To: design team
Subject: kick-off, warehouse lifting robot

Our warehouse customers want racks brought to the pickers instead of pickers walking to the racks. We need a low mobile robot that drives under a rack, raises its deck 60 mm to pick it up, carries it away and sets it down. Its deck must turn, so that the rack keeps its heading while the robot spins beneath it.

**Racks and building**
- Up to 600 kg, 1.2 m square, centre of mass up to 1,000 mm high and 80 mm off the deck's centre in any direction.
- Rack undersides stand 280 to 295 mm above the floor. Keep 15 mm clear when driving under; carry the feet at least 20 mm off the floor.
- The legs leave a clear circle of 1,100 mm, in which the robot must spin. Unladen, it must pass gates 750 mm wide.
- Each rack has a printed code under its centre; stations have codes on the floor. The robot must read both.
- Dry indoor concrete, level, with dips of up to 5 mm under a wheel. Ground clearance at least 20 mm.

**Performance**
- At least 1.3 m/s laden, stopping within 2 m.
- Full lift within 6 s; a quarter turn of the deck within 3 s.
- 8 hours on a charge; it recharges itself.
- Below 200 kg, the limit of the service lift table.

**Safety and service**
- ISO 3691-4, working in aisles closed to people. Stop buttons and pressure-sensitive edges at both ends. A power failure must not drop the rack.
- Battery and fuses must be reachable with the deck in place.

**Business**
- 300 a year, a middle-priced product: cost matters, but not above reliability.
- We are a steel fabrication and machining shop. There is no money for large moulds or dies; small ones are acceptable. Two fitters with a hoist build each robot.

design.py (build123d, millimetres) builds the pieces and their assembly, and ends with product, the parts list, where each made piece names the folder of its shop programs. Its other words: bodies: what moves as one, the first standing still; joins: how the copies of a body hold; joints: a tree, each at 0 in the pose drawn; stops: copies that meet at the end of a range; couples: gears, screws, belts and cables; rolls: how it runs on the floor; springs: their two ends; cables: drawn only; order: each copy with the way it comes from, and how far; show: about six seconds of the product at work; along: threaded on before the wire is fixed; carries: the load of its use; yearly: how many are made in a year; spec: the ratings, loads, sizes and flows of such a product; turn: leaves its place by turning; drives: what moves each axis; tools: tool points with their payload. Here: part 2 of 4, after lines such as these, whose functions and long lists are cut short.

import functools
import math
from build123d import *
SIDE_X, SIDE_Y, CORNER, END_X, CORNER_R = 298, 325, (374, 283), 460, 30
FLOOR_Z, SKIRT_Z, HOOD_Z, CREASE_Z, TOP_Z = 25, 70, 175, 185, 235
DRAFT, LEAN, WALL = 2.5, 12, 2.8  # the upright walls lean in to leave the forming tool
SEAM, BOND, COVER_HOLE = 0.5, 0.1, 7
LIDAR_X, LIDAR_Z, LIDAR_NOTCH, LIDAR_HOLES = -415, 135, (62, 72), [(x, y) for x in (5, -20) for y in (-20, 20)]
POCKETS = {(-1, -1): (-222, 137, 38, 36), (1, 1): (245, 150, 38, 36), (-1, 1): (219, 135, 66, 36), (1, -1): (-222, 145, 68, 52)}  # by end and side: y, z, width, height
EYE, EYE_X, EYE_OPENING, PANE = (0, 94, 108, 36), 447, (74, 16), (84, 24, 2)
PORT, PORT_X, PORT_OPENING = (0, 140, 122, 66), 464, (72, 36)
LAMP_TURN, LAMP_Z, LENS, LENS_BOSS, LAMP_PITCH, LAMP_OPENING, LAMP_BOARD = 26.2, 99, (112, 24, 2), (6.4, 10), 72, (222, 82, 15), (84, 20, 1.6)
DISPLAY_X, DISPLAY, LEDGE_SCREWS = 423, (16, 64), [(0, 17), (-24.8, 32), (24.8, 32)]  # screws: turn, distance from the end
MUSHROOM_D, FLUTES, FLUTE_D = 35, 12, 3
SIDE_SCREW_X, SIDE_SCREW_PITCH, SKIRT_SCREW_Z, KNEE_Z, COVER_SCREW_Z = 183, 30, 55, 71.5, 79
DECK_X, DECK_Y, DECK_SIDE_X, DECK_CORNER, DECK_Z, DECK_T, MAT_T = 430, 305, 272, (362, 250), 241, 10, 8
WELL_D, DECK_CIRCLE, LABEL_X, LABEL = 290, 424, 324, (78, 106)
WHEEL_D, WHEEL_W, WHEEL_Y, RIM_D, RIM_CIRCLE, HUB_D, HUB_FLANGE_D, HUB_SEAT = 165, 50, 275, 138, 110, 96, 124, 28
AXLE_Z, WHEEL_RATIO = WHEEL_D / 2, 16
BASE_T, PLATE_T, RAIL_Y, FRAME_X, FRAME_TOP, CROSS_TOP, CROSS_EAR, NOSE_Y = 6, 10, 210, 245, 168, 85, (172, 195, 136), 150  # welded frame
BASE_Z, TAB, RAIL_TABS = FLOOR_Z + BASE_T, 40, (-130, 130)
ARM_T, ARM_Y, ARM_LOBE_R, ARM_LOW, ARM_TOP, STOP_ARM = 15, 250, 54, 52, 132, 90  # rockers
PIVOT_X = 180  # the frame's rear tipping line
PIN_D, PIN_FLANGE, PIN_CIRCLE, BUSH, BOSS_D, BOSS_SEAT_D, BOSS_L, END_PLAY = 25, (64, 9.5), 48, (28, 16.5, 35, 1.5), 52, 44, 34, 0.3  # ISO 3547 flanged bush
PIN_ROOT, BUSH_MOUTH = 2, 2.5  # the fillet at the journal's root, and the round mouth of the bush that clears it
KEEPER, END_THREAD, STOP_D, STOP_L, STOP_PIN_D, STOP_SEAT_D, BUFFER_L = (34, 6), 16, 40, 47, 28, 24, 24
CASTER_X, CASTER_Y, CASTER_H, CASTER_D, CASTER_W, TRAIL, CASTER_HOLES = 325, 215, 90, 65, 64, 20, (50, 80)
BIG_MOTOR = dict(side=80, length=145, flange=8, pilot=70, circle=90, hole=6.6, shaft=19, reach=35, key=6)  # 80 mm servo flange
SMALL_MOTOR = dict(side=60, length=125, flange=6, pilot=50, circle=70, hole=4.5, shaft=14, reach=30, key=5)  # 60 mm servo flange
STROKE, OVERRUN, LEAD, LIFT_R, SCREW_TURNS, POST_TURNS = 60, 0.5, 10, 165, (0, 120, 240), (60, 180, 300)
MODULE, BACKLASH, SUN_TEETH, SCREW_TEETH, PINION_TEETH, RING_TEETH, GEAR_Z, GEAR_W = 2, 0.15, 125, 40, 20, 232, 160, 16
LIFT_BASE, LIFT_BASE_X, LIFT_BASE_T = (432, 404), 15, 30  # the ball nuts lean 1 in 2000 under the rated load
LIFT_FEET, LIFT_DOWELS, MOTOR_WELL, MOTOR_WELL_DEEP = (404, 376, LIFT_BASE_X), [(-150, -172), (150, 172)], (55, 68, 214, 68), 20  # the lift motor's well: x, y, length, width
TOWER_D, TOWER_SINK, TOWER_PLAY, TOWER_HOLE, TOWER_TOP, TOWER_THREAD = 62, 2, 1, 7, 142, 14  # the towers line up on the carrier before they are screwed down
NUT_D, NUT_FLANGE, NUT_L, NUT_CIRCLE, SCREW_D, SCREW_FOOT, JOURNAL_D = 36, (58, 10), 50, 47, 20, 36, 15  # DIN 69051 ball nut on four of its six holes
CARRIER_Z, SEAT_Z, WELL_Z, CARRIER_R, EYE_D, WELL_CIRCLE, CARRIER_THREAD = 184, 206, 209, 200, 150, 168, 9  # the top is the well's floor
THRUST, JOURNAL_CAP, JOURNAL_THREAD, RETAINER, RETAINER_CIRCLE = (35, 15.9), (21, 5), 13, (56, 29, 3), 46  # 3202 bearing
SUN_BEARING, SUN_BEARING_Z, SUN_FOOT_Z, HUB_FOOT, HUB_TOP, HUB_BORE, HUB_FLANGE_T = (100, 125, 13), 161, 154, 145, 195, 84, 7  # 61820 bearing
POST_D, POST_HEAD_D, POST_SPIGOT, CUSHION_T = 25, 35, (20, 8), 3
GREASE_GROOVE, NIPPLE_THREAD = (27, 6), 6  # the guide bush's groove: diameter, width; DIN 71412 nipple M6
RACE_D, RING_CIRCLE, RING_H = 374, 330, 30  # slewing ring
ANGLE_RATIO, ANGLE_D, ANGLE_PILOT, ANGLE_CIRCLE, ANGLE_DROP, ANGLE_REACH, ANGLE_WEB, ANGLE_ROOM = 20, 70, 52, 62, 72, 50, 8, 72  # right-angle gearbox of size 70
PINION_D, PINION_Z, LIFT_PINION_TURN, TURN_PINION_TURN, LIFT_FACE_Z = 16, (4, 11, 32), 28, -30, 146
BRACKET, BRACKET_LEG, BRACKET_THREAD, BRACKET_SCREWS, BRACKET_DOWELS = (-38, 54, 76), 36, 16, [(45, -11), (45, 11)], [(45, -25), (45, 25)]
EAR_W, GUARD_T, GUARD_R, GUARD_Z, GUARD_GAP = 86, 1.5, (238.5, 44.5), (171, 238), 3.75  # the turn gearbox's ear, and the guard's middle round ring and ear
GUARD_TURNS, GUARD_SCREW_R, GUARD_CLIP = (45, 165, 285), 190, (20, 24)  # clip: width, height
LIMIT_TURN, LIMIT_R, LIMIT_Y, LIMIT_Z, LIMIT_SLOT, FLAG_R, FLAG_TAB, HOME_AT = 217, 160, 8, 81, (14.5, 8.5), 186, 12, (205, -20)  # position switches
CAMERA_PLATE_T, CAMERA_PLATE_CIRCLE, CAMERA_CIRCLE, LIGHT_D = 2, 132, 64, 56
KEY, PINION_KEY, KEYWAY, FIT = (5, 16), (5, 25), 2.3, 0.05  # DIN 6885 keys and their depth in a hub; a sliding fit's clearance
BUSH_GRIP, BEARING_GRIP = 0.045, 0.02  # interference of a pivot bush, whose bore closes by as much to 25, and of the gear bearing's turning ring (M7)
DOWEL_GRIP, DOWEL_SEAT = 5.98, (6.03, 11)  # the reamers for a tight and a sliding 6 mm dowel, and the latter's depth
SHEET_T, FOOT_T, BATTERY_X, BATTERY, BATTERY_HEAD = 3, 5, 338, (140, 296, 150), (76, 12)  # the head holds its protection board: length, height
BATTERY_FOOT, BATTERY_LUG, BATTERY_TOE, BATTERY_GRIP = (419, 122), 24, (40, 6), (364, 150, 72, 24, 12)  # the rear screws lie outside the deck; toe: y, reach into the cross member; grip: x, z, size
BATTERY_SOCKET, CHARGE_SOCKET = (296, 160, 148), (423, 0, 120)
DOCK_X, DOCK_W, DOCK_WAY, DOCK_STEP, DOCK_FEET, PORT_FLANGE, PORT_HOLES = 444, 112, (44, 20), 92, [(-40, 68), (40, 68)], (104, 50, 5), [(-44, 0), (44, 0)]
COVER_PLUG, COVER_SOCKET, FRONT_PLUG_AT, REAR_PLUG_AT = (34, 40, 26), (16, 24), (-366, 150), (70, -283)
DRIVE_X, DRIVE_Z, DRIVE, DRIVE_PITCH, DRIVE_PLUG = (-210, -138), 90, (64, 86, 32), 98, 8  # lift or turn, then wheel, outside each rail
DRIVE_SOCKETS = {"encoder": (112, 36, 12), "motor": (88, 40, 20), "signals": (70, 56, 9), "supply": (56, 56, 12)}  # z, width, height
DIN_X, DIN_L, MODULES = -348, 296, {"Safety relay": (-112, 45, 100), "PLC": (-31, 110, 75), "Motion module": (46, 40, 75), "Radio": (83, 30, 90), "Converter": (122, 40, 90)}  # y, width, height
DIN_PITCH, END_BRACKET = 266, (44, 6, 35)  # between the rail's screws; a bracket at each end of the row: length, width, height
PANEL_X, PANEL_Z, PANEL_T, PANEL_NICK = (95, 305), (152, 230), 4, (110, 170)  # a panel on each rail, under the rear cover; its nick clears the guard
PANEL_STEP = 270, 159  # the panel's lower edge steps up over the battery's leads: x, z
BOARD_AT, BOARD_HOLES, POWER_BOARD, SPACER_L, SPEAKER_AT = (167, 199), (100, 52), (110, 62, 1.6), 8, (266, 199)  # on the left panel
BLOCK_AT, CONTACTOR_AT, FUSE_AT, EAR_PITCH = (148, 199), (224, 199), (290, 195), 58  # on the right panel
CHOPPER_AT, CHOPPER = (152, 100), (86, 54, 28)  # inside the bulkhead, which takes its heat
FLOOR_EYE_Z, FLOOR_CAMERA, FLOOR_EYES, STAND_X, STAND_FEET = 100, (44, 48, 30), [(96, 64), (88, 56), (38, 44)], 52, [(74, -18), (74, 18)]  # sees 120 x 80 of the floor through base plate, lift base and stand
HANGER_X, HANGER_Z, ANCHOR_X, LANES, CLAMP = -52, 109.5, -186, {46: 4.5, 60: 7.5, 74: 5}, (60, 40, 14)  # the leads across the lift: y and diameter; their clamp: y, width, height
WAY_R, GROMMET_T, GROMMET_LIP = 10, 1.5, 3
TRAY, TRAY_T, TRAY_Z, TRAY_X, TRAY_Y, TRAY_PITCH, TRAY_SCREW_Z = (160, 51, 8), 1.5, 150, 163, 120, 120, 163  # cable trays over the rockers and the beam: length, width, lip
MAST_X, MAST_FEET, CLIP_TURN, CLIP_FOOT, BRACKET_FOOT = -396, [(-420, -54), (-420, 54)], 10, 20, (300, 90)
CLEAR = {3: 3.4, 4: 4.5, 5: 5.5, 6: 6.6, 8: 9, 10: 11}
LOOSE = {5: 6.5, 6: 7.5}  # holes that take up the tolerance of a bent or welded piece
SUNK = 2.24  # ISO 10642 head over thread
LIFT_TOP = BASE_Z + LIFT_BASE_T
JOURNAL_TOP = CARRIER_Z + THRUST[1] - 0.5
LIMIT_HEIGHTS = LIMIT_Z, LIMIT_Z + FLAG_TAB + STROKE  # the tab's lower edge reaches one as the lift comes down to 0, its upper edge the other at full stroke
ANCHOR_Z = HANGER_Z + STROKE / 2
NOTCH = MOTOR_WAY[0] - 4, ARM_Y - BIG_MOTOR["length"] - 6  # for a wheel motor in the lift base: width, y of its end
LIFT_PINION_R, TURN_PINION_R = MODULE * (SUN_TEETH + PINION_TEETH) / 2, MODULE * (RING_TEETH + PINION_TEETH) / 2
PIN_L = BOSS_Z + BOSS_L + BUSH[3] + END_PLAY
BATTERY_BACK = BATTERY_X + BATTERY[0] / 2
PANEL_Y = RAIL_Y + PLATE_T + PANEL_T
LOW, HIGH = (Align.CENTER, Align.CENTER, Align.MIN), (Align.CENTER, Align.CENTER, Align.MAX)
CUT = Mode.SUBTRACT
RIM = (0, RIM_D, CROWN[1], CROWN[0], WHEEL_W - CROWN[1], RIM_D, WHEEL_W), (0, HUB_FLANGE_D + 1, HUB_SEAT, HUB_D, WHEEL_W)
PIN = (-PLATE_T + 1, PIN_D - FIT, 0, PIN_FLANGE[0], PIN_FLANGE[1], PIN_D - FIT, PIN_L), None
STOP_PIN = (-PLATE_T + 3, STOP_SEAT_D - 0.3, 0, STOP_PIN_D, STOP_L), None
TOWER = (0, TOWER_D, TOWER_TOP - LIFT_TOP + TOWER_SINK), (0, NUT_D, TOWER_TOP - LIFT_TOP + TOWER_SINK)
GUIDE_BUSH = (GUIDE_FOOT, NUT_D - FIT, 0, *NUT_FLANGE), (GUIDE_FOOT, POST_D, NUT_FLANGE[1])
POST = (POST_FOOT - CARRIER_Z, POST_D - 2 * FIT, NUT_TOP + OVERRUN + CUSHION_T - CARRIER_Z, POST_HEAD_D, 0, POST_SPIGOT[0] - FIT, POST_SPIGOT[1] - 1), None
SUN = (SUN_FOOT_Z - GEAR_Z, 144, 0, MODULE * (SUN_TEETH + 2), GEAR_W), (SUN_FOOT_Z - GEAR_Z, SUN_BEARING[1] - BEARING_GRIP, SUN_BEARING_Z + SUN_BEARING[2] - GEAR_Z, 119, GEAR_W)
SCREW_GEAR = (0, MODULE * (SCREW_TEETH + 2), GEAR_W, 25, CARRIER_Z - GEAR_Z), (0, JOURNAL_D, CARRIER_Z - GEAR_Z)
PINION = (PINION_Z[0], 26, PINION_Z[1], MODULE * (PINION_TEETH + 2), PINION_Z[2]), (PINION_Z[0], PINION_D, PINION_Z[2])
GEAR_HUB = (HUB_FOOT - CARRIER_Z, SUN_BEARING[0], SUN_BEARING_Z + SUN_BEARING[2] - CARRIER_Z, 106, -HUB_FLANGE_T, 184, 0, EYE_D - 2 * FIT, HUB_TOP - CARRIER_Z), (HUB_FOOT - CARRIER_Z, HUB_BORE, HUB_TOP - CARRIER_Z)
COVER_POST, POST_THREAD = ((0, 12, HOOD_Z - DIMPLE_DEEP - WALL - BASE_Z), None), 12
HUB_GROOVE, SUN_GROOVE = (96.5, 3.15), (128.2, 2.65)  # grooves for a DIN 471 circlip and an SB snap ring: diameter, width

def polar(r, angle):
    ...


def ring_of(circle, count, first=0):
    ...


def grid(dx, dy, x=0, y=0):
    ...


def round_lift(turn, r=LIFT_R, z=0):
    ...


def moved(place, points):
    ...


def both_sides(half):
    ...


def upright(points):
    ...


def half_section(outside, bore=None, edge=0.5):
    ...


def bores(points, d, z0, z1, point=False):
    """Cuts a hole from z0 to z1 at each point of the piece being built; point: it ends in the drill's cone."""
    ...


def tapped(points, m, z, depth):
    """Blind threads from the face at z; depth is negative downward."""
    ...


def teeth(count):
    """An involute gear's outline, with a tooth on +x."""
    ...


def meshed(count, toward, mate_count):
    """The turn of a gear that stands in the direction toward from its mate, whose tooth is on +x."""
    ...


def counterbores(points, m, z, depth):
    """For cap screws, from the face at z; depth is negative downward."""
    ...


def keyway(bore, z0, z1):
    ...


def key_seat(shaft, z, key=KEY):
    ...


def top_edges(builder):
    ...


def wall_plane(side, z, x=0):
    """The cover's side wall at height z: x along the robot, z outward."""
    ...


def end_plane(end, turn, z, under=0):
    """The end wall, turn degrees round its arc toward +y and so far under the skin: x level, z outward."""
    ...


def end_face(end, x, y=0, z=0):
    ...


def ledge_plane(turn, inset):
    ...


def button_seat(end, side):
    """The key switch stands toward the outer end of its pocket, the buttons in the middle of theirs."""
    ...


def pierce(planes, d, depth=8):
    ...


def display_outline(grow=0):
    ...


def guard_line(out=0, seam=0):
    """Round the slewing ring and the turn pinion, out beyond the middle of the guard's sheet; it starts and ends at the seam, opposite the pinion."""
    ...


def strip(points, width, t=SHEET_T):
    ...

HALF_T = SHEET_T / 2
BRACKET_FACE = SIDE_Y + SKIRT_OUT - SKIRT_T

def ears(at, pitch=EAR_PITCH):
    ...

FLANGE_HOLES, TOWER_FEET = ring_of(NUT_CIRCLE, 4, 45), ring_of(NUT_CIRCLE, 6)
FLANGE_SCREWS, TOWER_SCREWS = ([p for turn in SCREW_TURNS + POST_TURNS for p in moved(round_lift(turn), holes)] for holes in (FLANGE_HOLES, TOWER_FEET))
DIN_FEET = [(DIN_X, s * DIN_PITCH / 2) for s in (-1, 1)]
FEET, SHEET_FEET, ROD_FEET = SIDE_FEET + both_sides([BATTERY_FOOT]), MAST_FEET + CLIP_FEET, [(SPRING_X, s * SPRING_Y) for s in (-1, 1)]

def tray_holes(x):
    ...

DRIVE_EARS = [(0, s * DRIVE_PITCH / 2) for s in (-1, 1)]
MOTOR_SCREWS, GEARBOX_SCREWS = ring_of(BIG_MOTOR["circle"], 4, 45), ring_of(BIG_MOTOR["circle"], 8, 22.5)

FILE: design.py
def make_pivot_pin():
    with BuildPart() as pin:
        revolve(half_section(*PIN), Axis.Z)
        shoulder = pin.faces().filter_by(Plane.XY).sort_by(Axis.Z)[-2]
        fillet(shoulder.inner_wires().edges(), PIN_ROOT)
        bores(ring_of(PIN_CIRCLE, 4, 45), 6, 0, PIN_FLANGE[1])
        tapped([(0, 0)], 8, PIN_L, -END_THREAD)
    return pin.part


def make_stop_pin():
    with BuildPart() as pin:
        revolve(half_section(*STOP_PIN), Axis.Z)
    return pin.part


def end_disc(d, thick, m):
    """Lies on a shaft's end, under a countersunk screw."""
    revolve(half_section((0, d, thick), (0, CLEAR[m], thick)), Axis.Z)
    with Locations((0, 0, thick)):
        CounterSinkHole(CLEAR[m] / 2, SUNK * m / 2, counter_sink_angle=90)


def make_keeper():
    with BuildPart() as keeper:
        end_disc(*KEEPER, 8)
    return keeper.part


# ---- Wheels
RIM_SCREWS, JACK_HOLES = ring_of(RIM_CIRCLE, 12, 15), ring_of(RIM_CIRCLE, 4, 30)


def make_rim():
    with BuildPart() as rim:
        revolve(half_section(*RIM), Axis.Z)
        counterbores(RIM_SCREWS, 6, WHEEL_W, HUB_SEAT - WHEEL_W)
        bores(JACK_HOLES, 5, HUB_SEAT, WHEEL_W)
    return rim.part


def make_tyre():
    with BuildPart() as tyre:
        revolve(upright([(RIM_D / 2, 0.5), (WHEEL_D / 2, 0.5), (WHEEL_D / 2, WHEEL_W - 0.5), (RIM_D / 2, WHEEL_W - 0.5)]), Axis.Z)
        fillet(tyre.edges().filter_by(GeomType.CIRCLE).group_by(SortBy.RADIUS)[-1], 5)
        revolve(half_section(RIM[0]), Axis.Z, mode=CUT)
    return tyre.part


# ---- Lift
LIFT_BOX = round_lift(LIFT_PINION_TURN, LIFT_PINION_R, LIFT_FACE_Z)
TURN_BOX = round_lift(TURN_PINION_TURN, TURN_PINION_R, SEAT_Z - ANGLE_WEB)
LIMIT_FEET, FLAG_FEET = (moved(round_lift(LIMIT_TURN, r), [(0, -9), (0, 9)]) for r in (LIMIT_R - 22, FLAG_R - 16))
RETAINER_SCREWS = [p for turn in SCREW_TURNS for p in moved(round_lift(turn), ring_of(RETAINER_CIRCLE, 3, 60))]
RING_SCREWS, WELL_SCREWS, GUARD_SCREWS = ring_of(RING_CIRCLE, 12, 15), ring_of(WELL_CIRCLE, 8, 30), [polar(GUARD_SCREW_R, turn) for turn in GUARD_TURNS]
ANCHORS, ANCHOR_HOLES, HANGER_FEET = [Pos(ANCHOR_X, s * CLAMP[0], LIFT_TOP) for s in (-1, 1)], both_sides([(18, 14)]), both_sides([polar((HUB_BORE + SUN_BEARING[0]) / 4, 135)])
ANCHOR_FEET = [p for place in ANCHORS for p in moved(place, ANCHOR_HOLES)]
ANGLE_SCREWS, LIFT_BOX_SCREWS = ring_of(ANGLE_CIRCLE, 4, 45), ring_of(ANGLE_CIRCLE, 4, 45 - LIFT_PINION_TURN)


def lift_base_outline():
    with BuildSketch() as outline:
        with Locations((LIFT_BASE_X, 0)):
            Rectangle(*LIFT_BASE)
        with Locations((0, RAIL_Y), (0, -RAIL_Y)):
            Rectangle(NOTCH[0], 2 * (RAIL_Y - NOTCH[1]), mode=CUT)
        fillet(outline.vertices(), 11)
    return outline.sketch


def motor_well():
    with BuildSketch(Plane.XY.offset(LIFT_BASE_T)) as well:
        with Locations(MOTOR_WELL[:2]):
            RectangleRounded(*MOTOR_WELL[2:], 9)
    return well.sketch


def floor_eye():
    with BuildSketch() as eye:
        RectangleRounded(*FLOOR_EYES[1], 9)
    return eye.sketch


def make_lift_base():
    with BuildPart() as base:
        extrude(lift_base_outline(), LIFT_BASE_T)
        extrude(floor_eye(), LIFT_BASE_T, mode=CUT)
        extrude(motor_well(), -MOTOR_WELL_DEEP, mode=CUT)
        bores(ring_of(2 * LIFT_R, 6), NUT_D, 0, LIFT_BASE_T)
        bores(ring_of(2 * LIFT_R, 6), TOWER_D + TOWER_PLAY, LIFT_BASE_T - TOWER_SINK, LIFT_BASE_T)
        bores(TOWER_SCREWS, TOWER_HOLE, 0, LIFT_BASE_T)
        bores(grid(*LIFT_FEET), LOOSE[6], 0, LIFT_BASE_T)
        bores(LIFT_DOWELS, DOWEL_GRIP, 0, LIFT_BASE_T)
        tapped(LIMIT_FEET + ANCHOR_FEET + STAND_FEET, 5, LIFT_BASE_T, -TOWER_THREAD)
    return base.part


def make_tower():
    with BuildPart() as tower:
        revolve(half_section(*TOWER), Axis.Z)
        tapped(TOWER_FEET, 6, 0, TOWER_THREAD)
        tapped(FLANGE_HOLES, 6, TOWER[0][-1], -TOWER_THREAD)
    return tower.part


NIPPLE_SEAT = Plane((NUT_FLANGE[0] / 2, 0, NUT_FLANGE[1] / 2), (0, 1, 0), (1, 0, 0)).location


def flange_holes():
    """The screw holes of a flange on a tower, and the grease way from its rim to its bore."""
    bores(FLANGE_HOLES, CLEAR[6], 0, NUT_FLANGE[1])
    with Locations(NIPPLE_SEAT):
        Cylinder(3, NIPPLE_THREAD, align=HIGH, mode=CUT)
        Cylinder(2.5, NUT_FLANGE[0] / 2, align=HIGH, mode=CUT)


def make_guide_bush():
    with BuildPart() as bush:
        revolve(half_section(*GUIDE_BUSH), Axis.Z)
        with Locations((0, 0, NUT_FLANGE[1] / 2)):
            Cylinder(GREASE_GROOVE[0] / 2, GREASE_GROOVE[1], mode=CUT)
        flange_holes()
    return bush.part


def make_journal_cap():
    """Clamps the bearing's inner ring and the gear against the ball screw's shoulder."""
    with BuildPart() as cap:
        end_disc(*JOURNAL_CAP, 6)
    return cap.part


def make_guide_post():
    with BuildPart() as post:
        revolve(half_section(*POST), Axis.Z)
        tapped([(0, 0)], 8, POST[0][0], END_THREAD)
        tapped([(0, 0)], 8, POST[0][-1], -END_THREAD)
    return post.part


def carrier_outline():
    with BuildSketch() as outline:
        Circle(CARRIER_R)
        with Locations(round_lift(TURN_PINION_TURN, TURN_PINION_R / 2)):
            SlotCenterToCenter(TURN_PINION_R, EAR_W)
        fillet(outline.vertices().filter_by(lambda v: abs(math.hypot(v.X, v.Y) - CARRIER_R) < 0.01 and abs(v.Y) > 1), 11)
    return outline.sketch


def make_carrier():
    """z = 0 is the underside."""
    seat, top, screws, posts = SEAT_Z - CARRIER_Z, WELL_Z - CARRIER_Z, [polar(LIFT_R, t) for t in SCREW_TURNS], [polar(LIFT_R, t) for t in POST_TURNS]
    with BuildPart() as carrier:
        extrude(carrier_outline(), seat)
        with Locations((0, 0, seat)):
            Cylinder(WELL_D / 2 - FIT, top - seat, align=LOW)
        bores([(0, 0)], EYE_D, 0, top)
        bores(screws, THRUST[0], 0, THRUST[1])
        bores(screws, RETAINER[1], 0, seat)
        bores(posts, POST_SPIGOT[0], 0, POST_SPIGOT[1])
        counterbores(posts, 8, seat, -seat)
        counterbores(WELL_SCREWS, 5, top, -top)
        bores(moved(TURN_BOX, [(0, 0)]), ANGLE_ROOM, 0, seat - ANGLE_WEB)
        bores(moved(TURN_BOX, [(0, 0)]), ANGLE_PILOT, 0, seat)
        bores(moved(TURN_BOX, ANGLE_SCREWS), CLEAR[5], 0, seat)
        bores(RING_SCREWS + [polar(*HOME_AT)], 8, 0, seat)
        tapped(RETAINER_SCREWS, 4, 0, CARRIER_THREAD)
        tapped(FLAG_FEET + GUARD_SCREWS, 5, 0, CARRIER_THREAD)
        counterbores(moved(LIFT_BOX, BRACKET_SCREWS), 6, seat, -seat)
        bores(moved(LIFT_BOX, BRACKET_DOWELS), DOWEL_GRIP, 0, seat)
    return carrier.part


def make_lift_guard():
    """Rises with the carrier and never leaves the covers' opening: it keeps fingers and dirt from the ring's teeth, the gears and the screws."""
    with BuildPart() as guard:
        with BuildSketch(Plane.XY.offset(GUARD_Z[0])):
            trace(guard_line(seam=SEAM), GUARD_T)
        extrude(amount=GUARD_Z[1] - GUARD_Z[0])
    return guard.part


GUARD_CLIP_R = math.sqrt((GUARD_R[0] - GUARD_T / 2) ** 2 - (GUARD_CLIP[0] / 2) ** 2) - HALF_T
GUARD_CLIP_LINE = [(GUARD_SCREW_R - 10, -HALF_T), (GUARD_CLIP_R, -HALF_T), (GUARD_CLIP_R, GUARD_CLIP[1] - SHEET_T)]


def make_guard_clip():
    with BuildPart() as clip:
        strip(GUARD_CLIP_LINE, GUARD_CLIP[0])
        bores([(GUARD_SCREW_R, 0)], LOOSE[5], -SHEET_T, 0)
    return clip.part


def make_retainer():
    with BuildPart() as retainer:
        with BuildSketch():
            Circle(RETAINER[0] / 2)
            Circle(RETAINER[1] / 2 + 0.5, mode=CUT)
            with PolarLocations(RETAINER_CIRCLE / 2, 3, 60):
                Circle(CLEAR[4] / 2, mode=CUT)
        extrude(amount=RETAINER[2])
    return retainer.part


def dowel_slot():
    """The second dowel only keeps the bracket from turning."""
    with BuildSketch() as slot:
        with Locations(BRACKET_DOWELS[1]):
            SlotOverall(DOWEL_SEAT[0] + 2, DOWEL_SEAT[0], rotation=90)
    return slot.sketch


def make_gearbox_bracket():
    """z = 0 is the gearbox's face."""
    high = CARRIER_Z - LIFT_FACE_Z
    with BuildPart() as bracket:
        with Locations((BRACKET[0], 0)):
            Box(BRACKET[1] - BRACKET[0], BRACKET[2], ANGLE_WEB, align=(Align.MIN, Align.CENTER, Align.MIN))
        with Locations((BRACKET_LEG, 0)):
            Box(BRACKET[1] - BRACKET_LEG, BRACKET[2], high, align=(Align.MIN, Align.CENTER, Align.MIN))
        bores([(0, 0)], ANGLE_PILOT, 0, ANGLE_WEB)
        bores(LIFT_BOX_SCREWS, CLEAR[5], 0, ANGLE_WEB)
        tapped(BRACKET_SCREWS, 6, high, -BRACKET_THREAD)
        bores(BRACKET_DOWELS[:1], DOWEL_SEAT[0], high, high - DOWEL_SEAT[1])
        extrude(dowel_slot().moved(Pos(0, 0, high)), -DOWEL_SEAT[1], mode=CUT)
    return bracket.part


def cut_teeth(count, z0, z1):
    with BuildSketch(Plane.XY.offset(z0)) as gaps:
        Circle(MODULE * (count + 4) / 2)
        add(teeth(count), mode=CUT)
    extrude(gaps.sketch, z1 - z0, mode=CUT)


SUN_CLIP_Z = SUN_BEARING_Z - GEAR_Z


def make_central_gear():
    with BuildPart() as gear:
        revolve(half_section(*SUN), Axis.Z)
        bores([(0, 0)], SUN_GROOVE[0], SUN_CLIP_Z - SUN_GROOVE[1], SUN_CLIP_Z)
        cut_teeth(SUN_TEETH, 0, GEAR_W)
    return gear.part


def make_screw_gear():
    with BuildPart() as gear:
        revolve(half_section(*SCREW_GEAR), Axis.Z)
        cut_teeth(SCREW_TEETH, 0, GEAR_W)
        keyway(JOURNAL_D, 0, CARRIER_Z - GEAR_Z)
    return gear.part


def make_pinion():
    with BuildPart() as pinion:
        revolve(half_section(*PINION), Axis.Z)
        cut_teeth(PINION_TEETH, *PINION_Z[1:])
        keyway(PINION_D, *PINION_Z[::2])
    return pinion.part


HUB_CLIP_Z = SUN_BEARING_Z - CARRIER_Z


def make_gear_hub():
    with BuildPart() as hub:
        revolve(half_section(*GEAR_HUB), Axis.Z)
        revolve(upright([(HUB_GROOVE[0] / 2, HUB_CLIP_Z - HUB_GROOVE[1]), (55, HUB_CLIP_Z - HUB_GROOVE[1]), (55, HUB_CLIP_Z), (HUB_GROOVE[0] / 2, HUB_CLIP_Z)]), Axis.Z, mode=CUT)
        bores(WELL_SCREWS, 5, -HUB_FLANGE_T, 0)
        tapped(HANGER_FEET, 4, HUB_FOOT - CARRIER_Z, CARRIER_THREAD)
        tapped(ring_of(CAMERA_PLATE_CIRCLE, 4, 45), 4, HUB_TOP - CARRIER_Z, -CARRIER_THREAD)
    return hub.part


def make_camera_plate():
    with BuildPart() as plate:
        with BuildSketch():
            Circle(EYE_D / 2 - 1)
            Circle(LIGHT_D / 2 + 0.25, mode=CUT)
            with PolarLocations(CAMERA_PLATE_CIRCLE / 2, 4, 45):
                Circle(CLEAR[4] / 2, mode=CUT)
            with PolarLocations(CAMERA_CIRCLE / 2, 4, 45):
                Circle(CLEAR[3] / 2, mode=CUT)
        extrude(amount=CAMERA_PLATE_T)
    return plate.part


LIMIT_LINE = [(-32, HALF_T), (-HALF_T, HALF_T), (-HALF_T, LIMIT_HEIGHTS[1] + 12 - LIFT_TOP)]
FLAG_LINE = [(-24, -HALF_T), (HALF_T, -HALF_T), (HALF_T, LIMIT_Z - CARRIER_Z)]
MAST_LINE = [(LIDAR_X - 18, BASE_Z + HALF_T), (MAST_X - HALF_T, BASE_Z + HALF_T), (MAST_X - HALF_T, LIDAR_Z - HALF_T), (LIDAR_X - 28, LIDAR_Z - HALF_T)]
STAND_LINE = [(STAND_FEET[0][0] + 9, LIFT_TOP + FOOT_T / 2), (STAND_X, LIFT_TOP + FOOT_T / 2), (STAND_X, FLOOR_EYE_Z - FOOT_T / 2), (-EAR_PITCH / 2 - 8, FLOOR_EYE_Z - FOOT_T / 2)]
HANGER_LINE = [(HANGER_FEET[0][0] + 7, HUB_FOOT - HALF_T), (HANGER_X + HALF_T, HUB_FOOT - HALF_T), (HANGER_X + HALF_T, HANGER_Z - CLAMP[2])]
ANCHOR_LINE = [(ANCHOR_HOLES[0][0] + 8, HALF_T), (HALF_T, HALF_T), (HALF_T, ANCHOR_Z + CLAMP[2] - LIFT_TOP)]
DOCK_LINE = [(BATTERY_BACK + FOOT_T / 2, DOCK_FEET[0][1] - 10), (BATTERY_BACK + FOOT_T / 2, DOCK_STEP), (DOCK_X - FOOT_T / 2, DOCK_STEP), (DOCK_X - FOOT_T / 2, PORT[1] + PORT_FLANGE[1] / 2)]


def make_limit_bracket():
    with BuildPart() as bracket:
        strip(LIMIT_LINE, 34)
        bores([(-22, -9), (-22, 9)], CLEAR[5], 0, SHEET_T)
        with BuildSketch(Plane.YZ):
            with Locations(*((LIMIT_Y, z - LIFT_TOP) for z in LIMIT_HEIGHTS)):
                SlotOverall(*LIMIT_SLOT, rotation=90)
        extrude(amount=-SHEET_T, mode=CUT)
    return bracket.part


def make_flag():
    low = FLAG_LINE[-1][1]
    with BuildPart() as flag:
        strip(FLAG_LINE, 34)
        with BuildSketch(Plane.YZ):
            with Locations((LIMIT_Y + 5, (low + FLAG_TAB - 20) / 2)):
                RectangleRounded(32, -20 - low - FLAG_TAB, 3)
        extrude(amount=SHEET_T, mode=CUT)
        bores([(-16, -9), (-16, 9)], CLEAR[5], -SHEET_T, 0)
    return flag.part


def make_camera_stand():
    """Holds the floor camera at its reading distance."""
    with BuildPart() as stand:
        strip(STAND_LINE, FLOOR_CAMERA[1] + 10, FOOT_T)
        with BuildSketch(Plane.XY.offset(FLOOR_EYE_Z)):
            RectangleRounded(*FLOOR_EYES[2], 4)
        extrude(amount=-FOOT_T, mode=CUT)
        bores(STAND_FEET, CLEAR[5], LIFT_TOP, LIFT_TOP + FOOT_T)
        bores(ears((0, 0)), 5, FLOOR_EYE_Z - FOOT_T, FLOOR_EYE_Z)
    return stand.part

def make_cable_hanger():
    """Takes the carrier's leads off their plugs, under the central gear."""
    with BuildPart() as hanger:
        strip(HANGER_LINE, 2 * CLAMP[0] + CLAMP[1] + 12)
        with BuildSketch(Plane.YZ.offset(HANGER_X)):
            with Locations((-CLAMP[0], HANGER_Z), (CLAMP[0], HANGER_Z)):
                SlotOverall(*CLAMP[1:])
        extrude(amount=SHEET_T, mode=CUT)
        bores(HANGER_FEET, CLEAR[4], HUB_FOOT - SHEET_T, HUB_FOOT)
    return hanger.part


def make_cable_anchor():
    """Holds the same leads on the lift base, level with the middle of the stroke."""
    with BuildPart() as anchor:
        strip(ANCHOR_LINE, CLAMP[1] + 12)
        with BuildSketch(Plane.YZ):
            with Locations((0, ANCHOR_Z - LIFT_TOP)):
                SlotOverall(*CLAMP[1:])
        extrude(amount=SHEET_T, mode=CUT)
        bores(ANCHOR_HOLES, CLEAR[5], 0, SHEET_T)
    return anchor.part


def make_dock_bracket():
    """Leads the charger's push into the battery's case, and comes out with it."""
    with BuildPart() as bracket:
        strip(DOCK_LINE, DOCK_W, FOOT_T)
        with BuildSketch(end_face(1, DOCK_X, *PORT[:2])):
            RectangleRounded(*DOCK_WAY, 6)
            with Locations(*PORT_HOLES):
                Circle(2.5)
        extrude(amount=-FOOT_T, mode=CUT)
        pierce([end_face(1, BATTERY_BACK, *at) for at in DOCK_FEET], LOOSE[5])
    return bracket.part


def make_mast():
    """Carries the lidar on its shelf and the obstacle camera on its upright."""
    with BuildPart() as mast:
        strip(MAST_LINE, 128)
        with BuildSketch(Plane.XY.offset(BASE_Z)):
            with Locations((LIDAR_X - 24, 0)):
                RectangleRounded(70, 64, 3)
        extrude(amount=SHEET_T, mode=CUT)
        with BuildSketch(Plane.YZ.offset(MAST_X)):
            with Locations((-64, LIDAR_Z), (64, LIDAR_Z)):
                RectangleRounded(60, 44, 3)
        extrude(amount=-60, mode=CUT)
        bores(MAST_FEET, CLEAR[5], BASE_Z, BASE_Z + SHEET_T)
        bores([(LIDAR_X + u, v) for u, v in LIDAR_HOLES], CLEAR[4], LIDAR_Z - SHEET_T, LIDAR_Z)
        pierce([end_face(-1, -MAST_X, y, EYE[1]) for y in (-22.5, 22.5)], CLEAR[4], 5)
    return mast.part


TRAY_LINE = [(TRAY_T / 2, FRAME_TOP), (TRAY_T / 2, TRAY_Z + TRAY_T / 2), (TRAY[1] - TRAY_T / 2, TRAY_Z + TRAY_T / 2), (TRAY[1] - TRAY_T / 2, TRAY_Z + TRAY[2])]


def make_cable_tray():
    """x = 0 is the frame's face. The looms are tied down through the slots."""
    with BuildPart() as tray:
        strip(TRAY_LINE, TRAY[0], TRAY_T)
        with BuildSketch(Plane.XY.offset(TRAY_Z)):
            with Locations((TRAY[1] / 2, 0)):
                with GridLocations(TRAY[1] - 20, TRAY_PITCH / 2 + 10, 2, 3):
                    SlotOverall(8, 4, rotation=90)
        extrude(amount=TRAY_T, mode=CUT)
        pierce([end_face(1, 0, y, z) for y, z in tray_holes(0)], CLEAR[5], 3)
    return tray.part


FUSE_HOLES = [(FUSE_AT[0], FUSE_AT[1] + s * EAR_PITCH / 2) for s in (-1, 1)]
PANEL_HOLES = {4: ears(BLOCK_AT) + ears(CONTACTOR_AT) + FUSE_HOLES + ears(SPEAKER_AT), 3: grid(*BOARD_HOLES, *BOARD_AT)}


def make_rear_panel():
    """Clamped between a rail and its rear tray; it has the threads for either side."""
    (front, back), (low, high), (x, z), (step_x, step_z) = PANEL_X, PANEL_Z, PANEL_NICK, PANEL_STEP
    with BuildPart() as panel:
        with BuildSketch() as outline:
            Polygon((front, low), (step_x, low), (step_x, step_z), (back, step_z), (back, high), (x, high), (x, z), (front, z), align=None)
            fillet(outline.vertices(), 3)
            with Locations(*tray_holes(TRAY_X)):
                Circle(CLEAR[5] / 2, mode=CUT)
        extrude(amount=PANEL_T)
        for m, points in PANEL_HOLES.items():
            bores(points, m, 0, PANEL_T)
    return panel.part


def make_cover_post():
    with BuildPart() as post:
        revolve(half_section(*COVER_POST), Axis.Z)
        tapped([(0, 0)], 5, 0, POST_THREAD)
        tapped([(0, 0)], 5, COVER_POST[0][-1], -POST_THREAD)
    return post.part


def make_power_board():
    with BuildPart() as board:
        with BuildSketch():
            Rectangle(*POWER_BOARD[:2])
            with GridLocations(*BOARD_HOLES, 2, 2):
                Circle(1.6, mode=CUT)
        extrude(amount=POWER_BOARD[2])
    return board.part


def make_lamp_board():
    with BuildPart() as board:
        with BuildSketch():
            Rectangle(*LAMP_BOARD[:2])
            with GridLocations(LAMP_PITCH, 0, 2, 1):
                Circle(1.6, mode=CUT)
        extrude(amount=LAMP_BOARD[2])
    return board.part


def spun(outside, bore=None, edge=0.3):
    with BuildPart() as part:
        revolve(half_section(outside, bore, edge), Axis.Z)
    return part.part


def make_pivot_bush():
    """The flange is folded out of the wall, which rounds the mouth of the bore."""
    outer, length, flange, wall = BUSH
    with BuildPart() as bush:
        revolve(half_section((-wall, flange, 0, outer + BUSH_GRIP, length - wall), (-wall, PIN_D + BUSH_GRIP, length - wall), 0), Axis.Z)
        fillet(bush.faces().sort_by(Axis.Z)[0].inner_wires().edges(), BUSH_MOUTH)
        chamfer(bush.faces().sort_by(Axis.Z)[-1].edges(), 0.3)
    return bush.part


@functools.cache
def make_screw(standard, m, length):
    head, high, socket = {"ISO4762": ({3: 5.5, 4: 7, 5: 8.5, 6: 10, 8: 13}.get(m), m, 0.8 * m), "ISO7380": ({3: 5.7, 4: 7.6, 5: 9.5, 10: 17.5}.get(m), 0.55 * m, 0.6 * m),
                          "ISO10642": (SUNK * m, 0, 0.6 * m), "TAPPING": (5.6, 2.2, 1.6)}[standard]
    r, tip = head / 2, min(0.6, 0.12 * m)
    with BuildPart() as screw:
        with BuildSketch(Plane.XZ):
            with BuildLine():
                Polyline((0, high), (0, -length), (m / 2 - tip, -length), (m / 2, tip - length), (m / 2, 0 if high else m / 2 - r), (r, 0))
                if standard == "ISO4762":
                    Polyline((r, 0), (r, 0.9 * high), (0.9 * r, high), (0, high))
                elif high:
                    Line((r, 0), (r, 0.15 * high))
                    RadiusArc((r, 0.15 * high), (0.42 * r, high), -1.3 * r)
                    Line((0.42 * r, high), (0, high))
                else:
                    Line((r, 0), (0, 0))
            make_face()
        revolve(axis=Axis.Z)
        with BuildSketch(Plane.XY.offset(high)):
            RegularPolygon(socket / 2, 6, major_radius=False)
        extrude(amount=-0.55 * (high or 0.7 * m), mode=CUT)
    return screw.part


def make_nut(m, flats, high):
    with BuildPart() as nut:
        with BuildSketch():
            RegularPolygon(flats / 2, 6, major_radius=False)
            Circle(m / 2, mode=CUT)
        extrude(amount=high)
    return nut.part


def make_ring(bore, outside, width, outer):
    """One ring of a sealed ball bearing; the outer one carries the seals."""
    wall = (outside - bore) * 0.16
    race, r, lip = bore / 2 + wall, outside / 2, outside / 2 - wall
    inner = [(bore / 2, 0.5), (bore / 2 + 0.5, 0), (race, 0), (race, width / 2 - 2), (race - 1, width / 2), (race, width / 2 + 2), (race, width), (bore / 2 + 0.5, width), (bore / 2, width - 0.5)]
    seals = [(race + 0.05, 0.3), (lip, 0.3), (lip, 0), (r - 0.5, 0), (r, 0.5), (r, width - 0.5), (r - 0.5, width), (lip, width), (lip, width - 0.3), (race + 0.05, width - 0.3)]
    with BuildPart() as ring:
        revolve(upright(seals + [(x + 0.05, z) for x, z in inner[5:2:-1]] if outer else inner), Axis.Z)
    return ring.part


def make_circlip(bore, outside, thick):
    with BuildPart() as clip:
        with BuildSketch():
            Circle(outside / 2)
            Circle(bore / 2, mode=CUT)
            Rectangle(outside, 14, align=(Align.MIN, Align.CENTER), mode=CUT)
        extrude(amount=-thick)
    return clip.part


def make_key(size):
    with BuildPart() as key:
        extrude(key_seat(6, 0, size), size[0])
    return key.part


def make_nipple():
    with BuildPart() as nipple:
        revolve(half_section((0.5 - NIPPLE_THREAD, 6, 3, 4.5, 5, 6.5, 8), edge=0.8), Axis.Z)
        with BuildSketch():
            RegularPolygon(3.5, 6, major_radius=False)
        extrude(amount=3)
    return nipple.part


def rotor_row(side, length, shaft, reach, **_):
    return 10 - length, shaft + 1, 22 - length, 0.6 * side, 36 - length, shaft + 1, 46 - length, 0.55 * side, -22, shaft + 1, 4, shaft, reach


def make_motor(side, length, flange, pilot, circle, hole, **size):
    """Flange at z = 0, shaft along +z, power and encoder sockets on +y."""
    with BuildPart() as motor:
        with BuildSketch():
            RectangleRounded(side, side, 4)
        extrude(amount=-length)
        Cylinder(pilot / 2 - FIT / 2, 3, align=LOW)
        bores(ring_of(circle, 4, 45), hole, -flange, 0)
        with BuildSketch(Plane.XY.offset(-flange)):
            with PolarLocations(circle / 2 + 10, 4, 45):
                SlotCenterToCenter(20, 2 * hole + 1)
        extrude(amount=-length, mode=CUT)
        with Locations((-11, side / 2, 22 - length), (11, side / 2, 22 - length)):
            Box(16, 11, 24, align=(Align.CENTER, Align.MIN, Align.CENTER))
        revolve(half_section(grown(rotor_row(side, length, **size), 0.05), edge=0.1), Axis.Z, mode=CUT)
    return motor.part


def make_rotor(shaft, reach, key, **size):
    """Shaft with its key, magnet rotor and brake disc."""
    with BuildPart() as rotor:
        revolve(half_section(rotor_row(shaft=shaft, reach=reach, **size)), Axis.Z)
        with Locations((shaft / 2, 0, reach - 11)):
            Box(4, key, 16)
    return rotor.part


def make_coupling(row, shaft, reach, key, **_):
    """A gearbox's input: the sleeve for the motor's shaft, and its first pinion's shaft."""
    with BuildPart() as coupling:
        revolve(half_section(row), Axis.Z)
        Cylinder(shaft / 2, reach + 1, align=LOW, mode=CUT)
        with Locations((shaft / 2, 0)):
            Box(2 * KEYWAY, key, reach + 1, align=LOW, mode=CUT)
    return coupling.part


def grown(row, play):
    """The room round a turned part."""
    ds = row[1::2]
    return tuple(v + 2 * play if k % 2 else v + play * (-1 if k == 0 or k < len(row) - 1 and ds[k // 2] > ds[k // 2 - 1] else 1) for k, v in enumerate(row))


# The hub gearbox, about the motor's seat: input, fixed spindle with its bearing races, and the hub that the rim is screwed to.
WHEEL_SEAT = WHEEL_Y - ARM_Y + HUB_SEAT
SUN_SHAFT, SPINDLE = (8, 30, 28, 36, 38, 30, 42, 14, 71), (ARM_T - 4, BIG_MOTOR["pilot"] - FIT, ARM_T, 104, ARM_T + 11, 78, 33, 88, 47, 78, 62)


def make_hub_spindle():
    with BuildPart() as spindle:
        revolve(half_section(SPINDLE), Axis.Z)
        revolve(half_section(grown(SUN_SHAFT, 0.05), edge=0.1), Axis.Z, mode=CUT)
        bores(GEARBOX_SCREWS, 6, ARM_T, ARM_T + 10)
    return spindle.part


def make_hub():
    face = WHEEL_Y - ARM_Y + WHEEL_W + 2
    with BuildPart() as hub:
        revolve(half_section((ARM_T + 12, HUB_FLANGE_D, WHEEL_SEAT, HUB_D - FIT, face), edge=0.8), Axis.Z)
        revolve(half_section(grown(SPINDLE[4:], 0.05), edge=0.1), Axis.Z, mode=CUT)
        bores([(0, 0)], 15, SPINDLE[-1], SUN_SHAFT[-1] + 0.5)
        bores(RIM_SCREWS, 6, WHEEL_SEAT, WHEEL_SEAT - 14)
        with BuildSketch(Plane.XY.offset(face)):  # three sunk screw heads
            with PolarLocations(38, 3, 60):
                Circle(5)
                Circle(4.2, mode=CUT)
                RegularPolygon(2, 6, major_radius=False)
        extrude(amount=-1.5, mode=CUT)
        bores([(0, 0)], 5, face, face - 2)
    return hub.part


# The right-angle gearbox: output along +z from its face, motor on -x.
MOTOR_SEAT = Plane((-ANGLE_REACH, 0, -ANGLE_DROP), (0, 1, 0), (1, 0, 0)).location
ANGLE_INPUT, ANGLE_SHAFT = (5, 24, 22, 28, 30, 24, 36, 18, 56), (10 - ANGLE_DROP, 14, -34, 50, -14, 20, PINION_Z[0], PINION_D, PINION_Z[2] - 1)
SMALL_MOTOR_SCREWS = ring_of(SMALL_MOTOR["circle"], 4, 45)


def make_angle_gearbox():
    side = SMALL_MOTOR["side"]
    with BuildPart() as box:
        revolve(half_section((side / 2 - ANGLE_DROP - 1, ANGLE_D, 0, ANGLE_PILOT - FIT, 3)), Axis.Z)
        with BuildSketch(Plane(MOTOR_SEAT)):
            RectangleRounded(side, side, 4)
        extrude(amount=ANGLE_REACH + side / 2)
        revolve(half_section(grown(ANGLE_SHAFT, 0.05), edge=0.1), Axis.Z, mode=CUT)
        bores(ANGLE_SCREWS, 5, 0, -10)
        with Locations(MOTOR_SEAT):
            add(spun(grown(ANGLE_INPUT, 0.05), edge=0.1), mode=CUT)
            Cylinder(SMALL_MOTOR["pilot"] / 2, 5, align=LOW, mode=CUT)
            with Locations(*SMALL_MOTOR_SCREWS):
                Cylinder(2, 12, align=LOW, mode=CUT)
    return box.part


PINION_KEY_Z, SCREW_KEY_Z = (PINION_Z[0] + ANGLE_SHAFT[-1]) / 2, GEAR_Z + 11


def make_angle_shaft():
    with BuildPart() as shaft:
        revolve(half_section(ANGLE_SHAFT), Axis.Z)
        extrude(key_seat(PINION_D, PINION_KEY_Z, PINION_KEY), PINION_KEY[0], mode=CUT)
        bores([(0, 0)], 5, ANGLE_SHAFT[-1], ANGLE_SHAFT[-1] - 11)
    return shaft.part


def make_ball_screw():
    with BuildPart() as screw:
        revolve(half_section((SCREW_FOOT, SCREW_D, GEAR_Z, JOURNAL_D, JOURNAL_TOP)), Axis.Z)
        bores([(0, 0)], 6, JOURNAL_TOP, JOURNAL_TOP - JOURNAL_THREAD)
        extrude(key_seat(JOURNAL_D, SCREW_KEY_Z), KEY[0], mode=CUT)
    return screw.part


def make_ball_nut():
    foot = NUT_FLANGE[1] - NUT_L
    with BuildPart() as nut:
        revolve(half_section((foot, NUT_D - FIT, 0, *NUT_FLANGE), (foot, SCREW_D + FIT, NUT_FLANGE[1])), Axis.Z)
        flange_holes()
    return nut.part


def race(play):
    r = RACE_D / 2 + play
    return [(r, 13), (r + 4, 17.5), (r, 22)]


def make_inner_ring():
    with BuildPart() as ring:
        revolve(upright([(WELL_D / 2, 0.5), (WELL_D / 2 + 0.5, 0), (RACE_D / 2, 0), *race(0), (RACE_D / 2, RING_H), (WELL_D / 2, RING_H)]), Axis.Z)
        counterbores(RING_SCREWS, 8, RING_H, -RING_H)
    return ring.part


def make_outer_ring():
    top = DECK_Z - SEAT_Z
    foot, r = top - RING_H, RACE_D / 2 + 0.05
    with BuildPart() as ring:
        extrude(Pos(0, 0, foot) * teeth(RING_TEETH), PINION_Z[2] - PINION_Z[1])
        with Locations((0, 0, foot)):
            Cylinder(DECK_CIRCLE / 2 + 12, RING_H, align=LOW)
        revolve(upright([(0, 0), (r, 0), *race(0.05), (r, top), (0, top)]), Axis.Z, mode=CUT)
        bores(ring_of(DECK_CIRCLE, 8), 10, top, top - 20)
        bores([polar(*HOME_AT)], 12, foot, foot + 5)
    return ring.part


KINGPIN = (CASTER_H - 20, 36, CASTER_H - 17, 24, CASTER_H - 13)


def make_caster_mount():
    with BuildPart() as mount:
        with BuildSketch(Plane.XY.offset(CASTER_H)):
            RectangleRounded(CASTER_HOLES[0] + 22, CASTER_HOLES[1] + 22, 8)
        extrude(amount=-6)
        revolve(half_section((*KINGPIN, 56, CASTER_H - 5)), Axis.Z)
        bores(grid(*CASTER_HOLES), CLEAR[8], CASTER_H - 6, CASTER_H)
    return mount.part


def make_caster_fork():
    with BuildPart() as fork:
        revolve(half_section((CASTER_D + 2, 56, KINGPIN[-1] - 0.05)), Axis.Z)
        with BuildSketch(Plane.XZ):
            Polygon((-22, CASTER_D + 2.5), (TRAIL - 14, CASTER_D / 2), (TRAIL + 14, CASTER_D / 2), (26, CASTER_D + 2.5), align=None)
            with Locations((TRAIL, CASTER_D / 2)):
                Circle(14)
                Circle(6.05, mode=CUT)
        extrude(amount=6, both=True)
        revolve(half_section(grown(KINGPIN, 0.05), edge=0.1), Axis.Z, mode=CUT)
    return fork.part


def make_caster_wheel():
    with BuildPart() as wheel:
        revolve(half_section((-CASTER_W / 2, CASTER_D, -6.2, 12, 6.2, CASTER_D, CASTER_W / 2), edge=3), Axis.Z)
    return wheel.part


def make_unit(size, high, holes, hole, ear, plugs=()):
    """A cased unit on a base plate with ears, and its sockets as (x, y, z, length, width, height)."""
    span = [2 * max(abs(p[k]) for p in holes) + 2 * hole + 3 for k in (0, 1)]
    with BuildPart() as unit:
        with BuildSketch():
            RectangleRounded(*size, 3)
        extrude(amount=high)
        with BuildSketch():
            RectangleRounded(*span, 2)
        extrude(amount=ear)
        bores(holes, hole, 0, ear)
        for *at, a, b, c in plugs:
            with Locations(tuple(at)):
                Box(a, b, c)
    return unit.part


def make_drive():
    """Its back lies on the rail and its sockets face outward; the lower ear is forked, so it lifts off after the upper screw."""
    with BuildPart() as drive:
        with BuildSketch():
            RectangleRounded(*DRIVE[:2], 3)
        extrude(amount=DRIVE[2])
        with BuildSketch():
            RectangleRounded(14, DRIVE_PITCH + 12, 2)
            with Locations(DRIVE_EARS[1]):
                Circle(CLEAR[4] / 2, mode=CUT)
            with Locations((0, DRIVE_EARS[0][1] - 5)):
                SlotCenterToCenter(10, CLEAR[4], rotation=90, mode=CUT)
        extrude(amount=SHEET_T)
        for z, width, height in DRIVE_SOCKETS.values():
            with Locations((0, z - DRIVE_Z, DRIVE[2])):
                Box(width, height, DRIVE_PLUG, align=LOW)
    return drive.part


def make_battery():
    """Steel case with two toes, two lugs and two grips; the main socket is on its right side, the charging socket behind."""
    toe = BATTERY_X - FRAME_X + BATTERY_TOE[1]
    with BuildPart() as battery:
        with BuildSketch(Plane.XY.offset(BASE_Z)):
            with Locations((BATTERY_X - toe / 2, BATTERY_TOE[0]), (BATTERY_X - toe / 2, -BATTERY_TOE[0])):
                Rectangle(toe, BATTERY_LUG)
        extrude(amount=FOOT_T)
        chamfer(battery.edges().group_by(Axis.X)[0].group_by(Axis.Z)[-1], 1.5)
        with BuildSketch(Plane.XY.offset(BASE_Z)):
            with Locations((BATTERY_X, 0)):
                RectangleRounded(*BATTERY[:2], 3)
        extrude(amount=BATTERY[2] + BATTERY_HEAD[1])
        with Locations((BATTERY_X + BATTERY_HEAD[0], 0, BASE_Z + BATTERY[2])):
            Box(*BATTERY, align=LOW, mode=CUT)
        with BuildSketch(Plane.XY.offset(BASE_Z)):
            with Locations(*both_sides([BATTERY_FOOT])):
                RectangleRounded(BATTERY_LUG, BATTERY_LUG, 2)
        extrude(amount=FOOT_T)
        bores(both_sides([BATTERY_FOOT]), LOOSE[5], BASE_Z, BASE_Z + FOOT_T)
        with BuildSketch(Plane.XZ.offset(BATTERY[1] / 2), Plane.XZ.offset(-BATTERY[1] / 2)):
            with Locations(BATTERY_GRIP[:2]):
                SlotOverall(*BATTERY_GRIP[2:4])
        extrude(amount=BATTERY_GRIP[4], both=True, mode=CUT)
        with Locations(BATTERY_SOCKET):
            Box(48, 14, 32, align=(Align.CENTER, Align.MAX, Align.CENTER))
        with Locations(Pos(CHARGE_SOCKET) * Pos(-5, 0)):
            Box(24, 32, 20, align=HIGH)
        pierce([end_face(1, BATTERY_BACK, *at) for at in DOCK_FEET], 5)
    return battery.part


def make_cable_clamp():
    """Split rubber insert for three leads, in a sheet that lies on z = 0."""
    with BuildPart() as clamp:
        with BuildSketch():
            SlotOverall(*CLAMP[1:])
        extrude(amount=SHEET_T)
        with BuildSketch(Plane.XY.offset(-GROMMET_T), Plane.XY.offset(SHEET_T)):
            SlotOverall(CLAMP[1] + 2, CLAMP[2] + 2)
        extrude(amount=GROMMET_T)
        for y, d in LANES.items():
            bores([(y - CLAMP[0], 0)], d, -GROMMET_T, SHEET_T + GROMMET_T)
    return clamp.part


def make_grommet(width, height, notch=False):
    """For a way of that size in a plate that lies below z = 0; notch: the way's lower half only, open at the plate's edge."""
    with BuildPart() as grommet:
        for grow, amount, mode in ((GROMMET_LIP, GROMMET_T, Mode.ADD), (-FIT, -PLATE_T, Mode.ADD), (-GROMMET_T, GROMMET_T, CUT), (-GROMMET_T, -PLATE_T, CUT)):
            with BuildSketch():
                RectangleRounded(width + 2 * grow, height + 2 * grow, WAY_R + grow)
            extrude(amount=amount, mode=mode)
        if notch:
            split(bisect_by=Plane.XZ)
    return grommet.part


def make_din_rail():
    with BuildPart() as rail:  # IEC 60715 rail, 35 x 7.5
        with BuildSketch(Plane.XZ):
            half = [(0, 0), (13.5, 0), (13.5, 6.5), (17.5, 6.5), (17.5, 7.5), (12.5, 7.5), (12.5, 1), (0, 1)]
            Polygon(*half[1:-1], *((-x, z) for x, z in half[-2:0:-1]), align=None)
        extrude(amount=DIN_L / 2, both=True)
        bores([(0, y) for _, y in DIN_FEET], CLEAR[5], 0, 1)
    return rail.part


def make_end_bracket():
    """It snaps over both lips of the IEC 60715 rail and grips them without play."""
    length, width, high = END_BRACKET
    half = [(17.5, 7.5), (17.5, 6.5), (17, 6.5), (18, 4), (length / 2, 4), (length / 2, high)]
    with BuildPart() as bracket:
        with BuildSketch(Plane.XZ):
            Polygon(*half, *((-x, z) for x, z in half[::-1]), align=None)
        extrude(amount=width / 2, both=True)
    return bracket.part


def make_module(width, high):
    """A unit for the mounting rail, with its catches and a terminal strip on each shoulder."""
    half = [(17.55, 7.5), (17.55, 6.45), (17, 6.45), (18, 4), (45, 4), (45, high - 10), (28, high - 10), (28, high + 7.5)]
    with BuildPart() as module:
        with BuildSketch(Plane.XZ):
            Polygon(*half, *((-x, z) for x, z in half[::-1]), align=None)
        extrude(amount=width / 2, both=True)
        with Locations((-37, 0, high - 10), (37, 0, high - 10)):
            Box(10, width - 4, 10, align=LOW)
    return module.part


def make_lidar():
    with BuildPart() as lidar:
        with BuildSketch():
            RectangleRounded(56, 60, 5)
        extrude(amount=HOOD_Z - LIDAR_Z - 2)
        revolve(upright([(0, 30), (25, 30), (25, 41), (20.5, 44), (22, 72), (23, 72), (23, 77), (22.3, 78), (23, 79), (23, 83), (22.3, 84), (23, 85), (22.5, 91), (20, 93), (17.5, 93), (17.5, 92.5), (0, 92.5)]), Axis.Z)
        with Locations((28, 0, 22)):
            Box(16, 30, 14)
        bores(LIDAR_HOLES, 4, 0, 8)
        with BuildSketch(Plane.XY.offset(HOOD_Z - LIDAR_Z - 2)):  # the screws of its lid
            with GridLocations(45, 49, 2, 2):
                Circle(2.75)
                RegularPolygon(1.25, 6, major_radius=False, mode=CUT)
        extrude(amount=2)
    return lidar.part


def make_depth_camera():
    with BuildPart() as camera:
        with BuildSketch():
            SlotOverall(90, 25)
        extrude(amount=38)
        bores([(-25, 0), (0, 0), (25, 0)], 11, 37, 38)
        bores([(-22.5, 0), (22.5, 0)], 4, 0, 8)
    return camera.part


def make_code_camera():
    """Looks up through its ring light; z = 0 is its seat."""
    with BuildPart() as camera:
        with BuildSketch():
            RectangleRounded(54, 54, 4)
        extrude(amount=-38)
        revolve(upright([(0, 0), (LIGHT_D / 2, 0), (LIGHT_D / 2, 3), (18, 3), (16, 1), (12, 1), (12, 5), (9, 5), (9, 4), (0, 4.5)]), Axis.Z)
        bores(ring_of(CAMERA_CIRCLE, 4, 45), 3, 0, -8)
        with Locations((-12, 0, -38)):
            Box(16, 16, 10)
    return camera.part


def make_button(head):
    """A 22 mm panel part; head: its outline above the panel."""
    with BuildPart() as button:
        revolve(upright([(0, -38), (9.5, -38), (9.5, -14), (11, -14), (11, 0), *head]), Axis.Z)
    return button.part


def make_stop_button():
    """Its mushroom is dished, and fluted for the twist that releases it."""
    r = MUSHROOM_D / 2
    with BuildPart() as button:
        add(make_button([(14, 0), (14, 7), (10, 9), (10, 15), (r, 16), (r, 23), (r - 3, 26.5), (r - 5, 26.5), (r - 6, 25.5), (0, 25.5)]))
        bores(ring_of(MUSHROOM_D + 1, FLUTES), FLUTE_D, 14, 27)
    return button.part


def make_switch_cap():
    with BuildPart() as cap:
        revolve(half_section((4, 25, 14.5), edge=1.5), Axis.Z)
        bores([(0, 0)], 19.4, 4, 9)
        with Locations((0, -17, 13)):
            Box(8, 14, 2)
        with Locations((0, -22, 12)):
            Cylinder(4.5, 4, align=LOW)
    return cap.part


def make_charge_block():
    """z = 0 is its seat on the bracket; its nose ends flush with the fascia, behind the bumper's travel, and carries the rear cover's tail."""
    nose = PORT_X - DOCK_X
    with BuildPart() as block:
        with BuildSketch():
            RectangleRounded(*PORT_FLANGE[:2], 4)
        extrude(amount=PORT_FLANGE[2])
        with BuildSketch():
            RectangleRounded(PORT_OPENING[0] - 1, PORT_OPENING[1] - 1, 4)
        extrude(amount=nose)
        chamfer(top_edges(block), 0.8)
        with Locations((-17, 0, nose), (17, 0, nose)):
            Box(26, 26, 4, mode=CUT)
        bores(PORT_HOLES, LOOSE[5], 0, PORT_FLANGE[2])
    return block.part


def make_cover_plug():
    """z = 0 is its adhesive base; the frame's loom plugs in on +x."""
    with BuildPart() as plug:
        with BuildSketch():
            RectangleRounded(*COVER_PLUG[:2], 3)
        extrude(amount=-COVER_PLUG[2])
        with Locations((COVER_PLUG[0] / 2, (COVER_PLUG[1] - COVER_SOCKET[1]) / 2 - 3, -COVER_PLUG[2] / 2)):
            Box(*COVER_SOCKET, COVER_PLUG[2] - 2, align=(Align.MIN, Align.CENTER, Align.CENTER))
    return plug.part


def make_display():
    ledge = ledge_plane(0, END_X - DISPLAY_X)
    with BuildPart() as display:
        extrude(display_outline(), CREASE_Z - TOP_Z - 4)
        split(bisect_by=ledge, keep=Keep.BOTTOM)
        with BuildSketch(ledge):
            RectangleRounded(DISPLAY[1] + 6, DISPLAY[0] + 6, 1.5)
        extrude(amount=2.5)
        with BuildSketch(ledge.offset(2.5)):
            Rectangle(DISPLAY[1] - 6, DISPLAY[0] - 3)
        extrude(amount=-0.8, mode=CUT)
    return display.part


# ---- Places
def on(places, points=((0, 0),), z=0, down=False):
    """A place at each point of each place; down: it faces the other way."""
    return [p * Pos(x, y, z) * Rot(180 * down, 0, 0) for p in (places if isinstance(places, list) else [places]) for x, y in points]


def side_plane(side, y, x=0, z=AXLE_Z):
    return Plane((x, side * y, z), (-side, 0, 0), (0, side, 0)).location


FLOOR, ENDS = Pos(), [Rot(0, 0, 180), Pos()]
SEATS = [side_plane(s, ARM_Y) for s in (-1, 1)]
WHEELS = [side_plane(s, WHEEL_Y) for s in (-1, 1)]
PIVOTS = [*(side_plane(s, RAIL_Y + PLATE_T, PIVOT_X) for s in (-1, 1)), end_face(-1, FRAME_X, 0, AXLE_Z).location]
STOPS = [PIVOTS[0] * Pos(-STOP_ARM, 0), PIVOTS[1] * Pos(STOP_ARM, 0), *on(PIVOTS[2], ears((0, 0), 2 * STOP_ARM))]
CASTERS = [Pos(e * CASTER_X, s * CASTER_Y) for e in (1, -1) for s in (-1, 1)]
RODS = on(FLOOR, ROD_FEET)
SCREWS, POSTS = [round_lift(t) for t in SCREW_TURNS], [round_lift(t) for t in POST_TURNS]
SCREW_GEARS = [Pos(*polar(LIFT_R, t)) * Rot(0, 0, meshed(SCREW_TEETH, t, SUN_TEETH)) for t in SCREW_TURNS]
BOXES = [Pos(LIFT_BOX.position), TURN_BOX]
PINIONS = [Pos(box.position) * Rot(0, 0, meshed(PINION_TEETH, turn, mate)) for box, turn, mate in zip(BOXES, (LIFT_PINION_TURN, TURN_PINION_TURN), (SUN_TEETH, RING_TEETH))]
MOTORS = [BOXES[0] * MOTOR_SEAT, BOXES[1] * MOTOR_SEAT * Rot(0, 0, -90)]
LIMITS = [round_lift(LIMIT_TURN, 0) * Pos(LIMIT_R, LIMIT_Y, z) * Rot(0, 90, 0) for z in LIMIT_HEIGHTS]
HOME = Pos(*polar(*HOME_AT))
BRACKETS = [Pos(e * SIDE_SCREW_X, s * BRACKET_FACE, BASE_Z) * Rot(0, 0, 90 * s) for e in (-1, 1) for s in (-1, 1)]
ARCHES = [wall_plane(s, AXLE_Z).offset(-WALL).location for s in (-1, 1)]
LAMPS = [end_plane(e, s * LAMP_TURN, LAMP_Z, WALL).location for e in (-1, 1) for s in (-1, 1)]
LAMP_HOLES = ears((0, 0), LAMP_PITCH)
BUTTONS = [button_seat(e, s).offset(FIT).location for e, s in POCKETS]  # front stop, rear stop, main switch, and a reset button
DRIVES = [side_plane(s, RAIL_Y + PLATE_T, x, DRIVE_Z) for s in (-1, 1) for x in DRIVE_X]
CHOPPER_SEAT = end_face(1, PLATE_T - FRAME_X, *CHOPPER_AT).location
BOARD, SPEAKER, BLOCK, CONTACTOR = (side_plane(s, PANEL_Y, *at) for s, at in ((-1, BOARD_AT), (-1, SPEAKER_AT), (1, BLOCK_AT), (1, CONTACTOR_AT)))
FUSE = side_plane(1, PANEL_Y, *FUSE_AT) * Rot(0, 0, 90)
COVER_PLUGS = [Pos(*FRONT_PLUG_AT, HOOD_Z - WALL) * Rot(0, 0, -90), Pos(*REAR_PLUG_AT, TOP_Z - WALL)]
PORT_FACE, EYE_FACE = end_face(1, DOCK_X, *PORT[:2]).location, end_face(-1, SHEET_T - MAST_X, 0, EYE[1]).location
TRAYS = [*(Rot(0, 0, 90 * s) * Pos(RAIL_Y + PLATE_T, 0) for s in (-1, 1)), *(Rot(0, 0, 180) * Pos(FRAME_X, s * TRAY_Y) for s in (-1, 1)), *(Rot(0, 0, 90 * s) * Pos(PANEL_Y, -s * TRAY_X) for s in (-1, 1))]
CLAMPS = [Plane((x, s * CLAMP[0], z), (0, s, 0), (1, 0, 0)).location for x, z in ((HANGER_X, HANGER_Z), (ANCHOR_X, ANCHOR_Z)) for s in (-1, 1)]

NIPPLES = [p * NIPPLE_SEAT for p in on(SCREWS + POSTS, z=TOWER_TOP)]
LEDGE = [ledge_plane(*at).location for at in LEDGE_SCREWS]
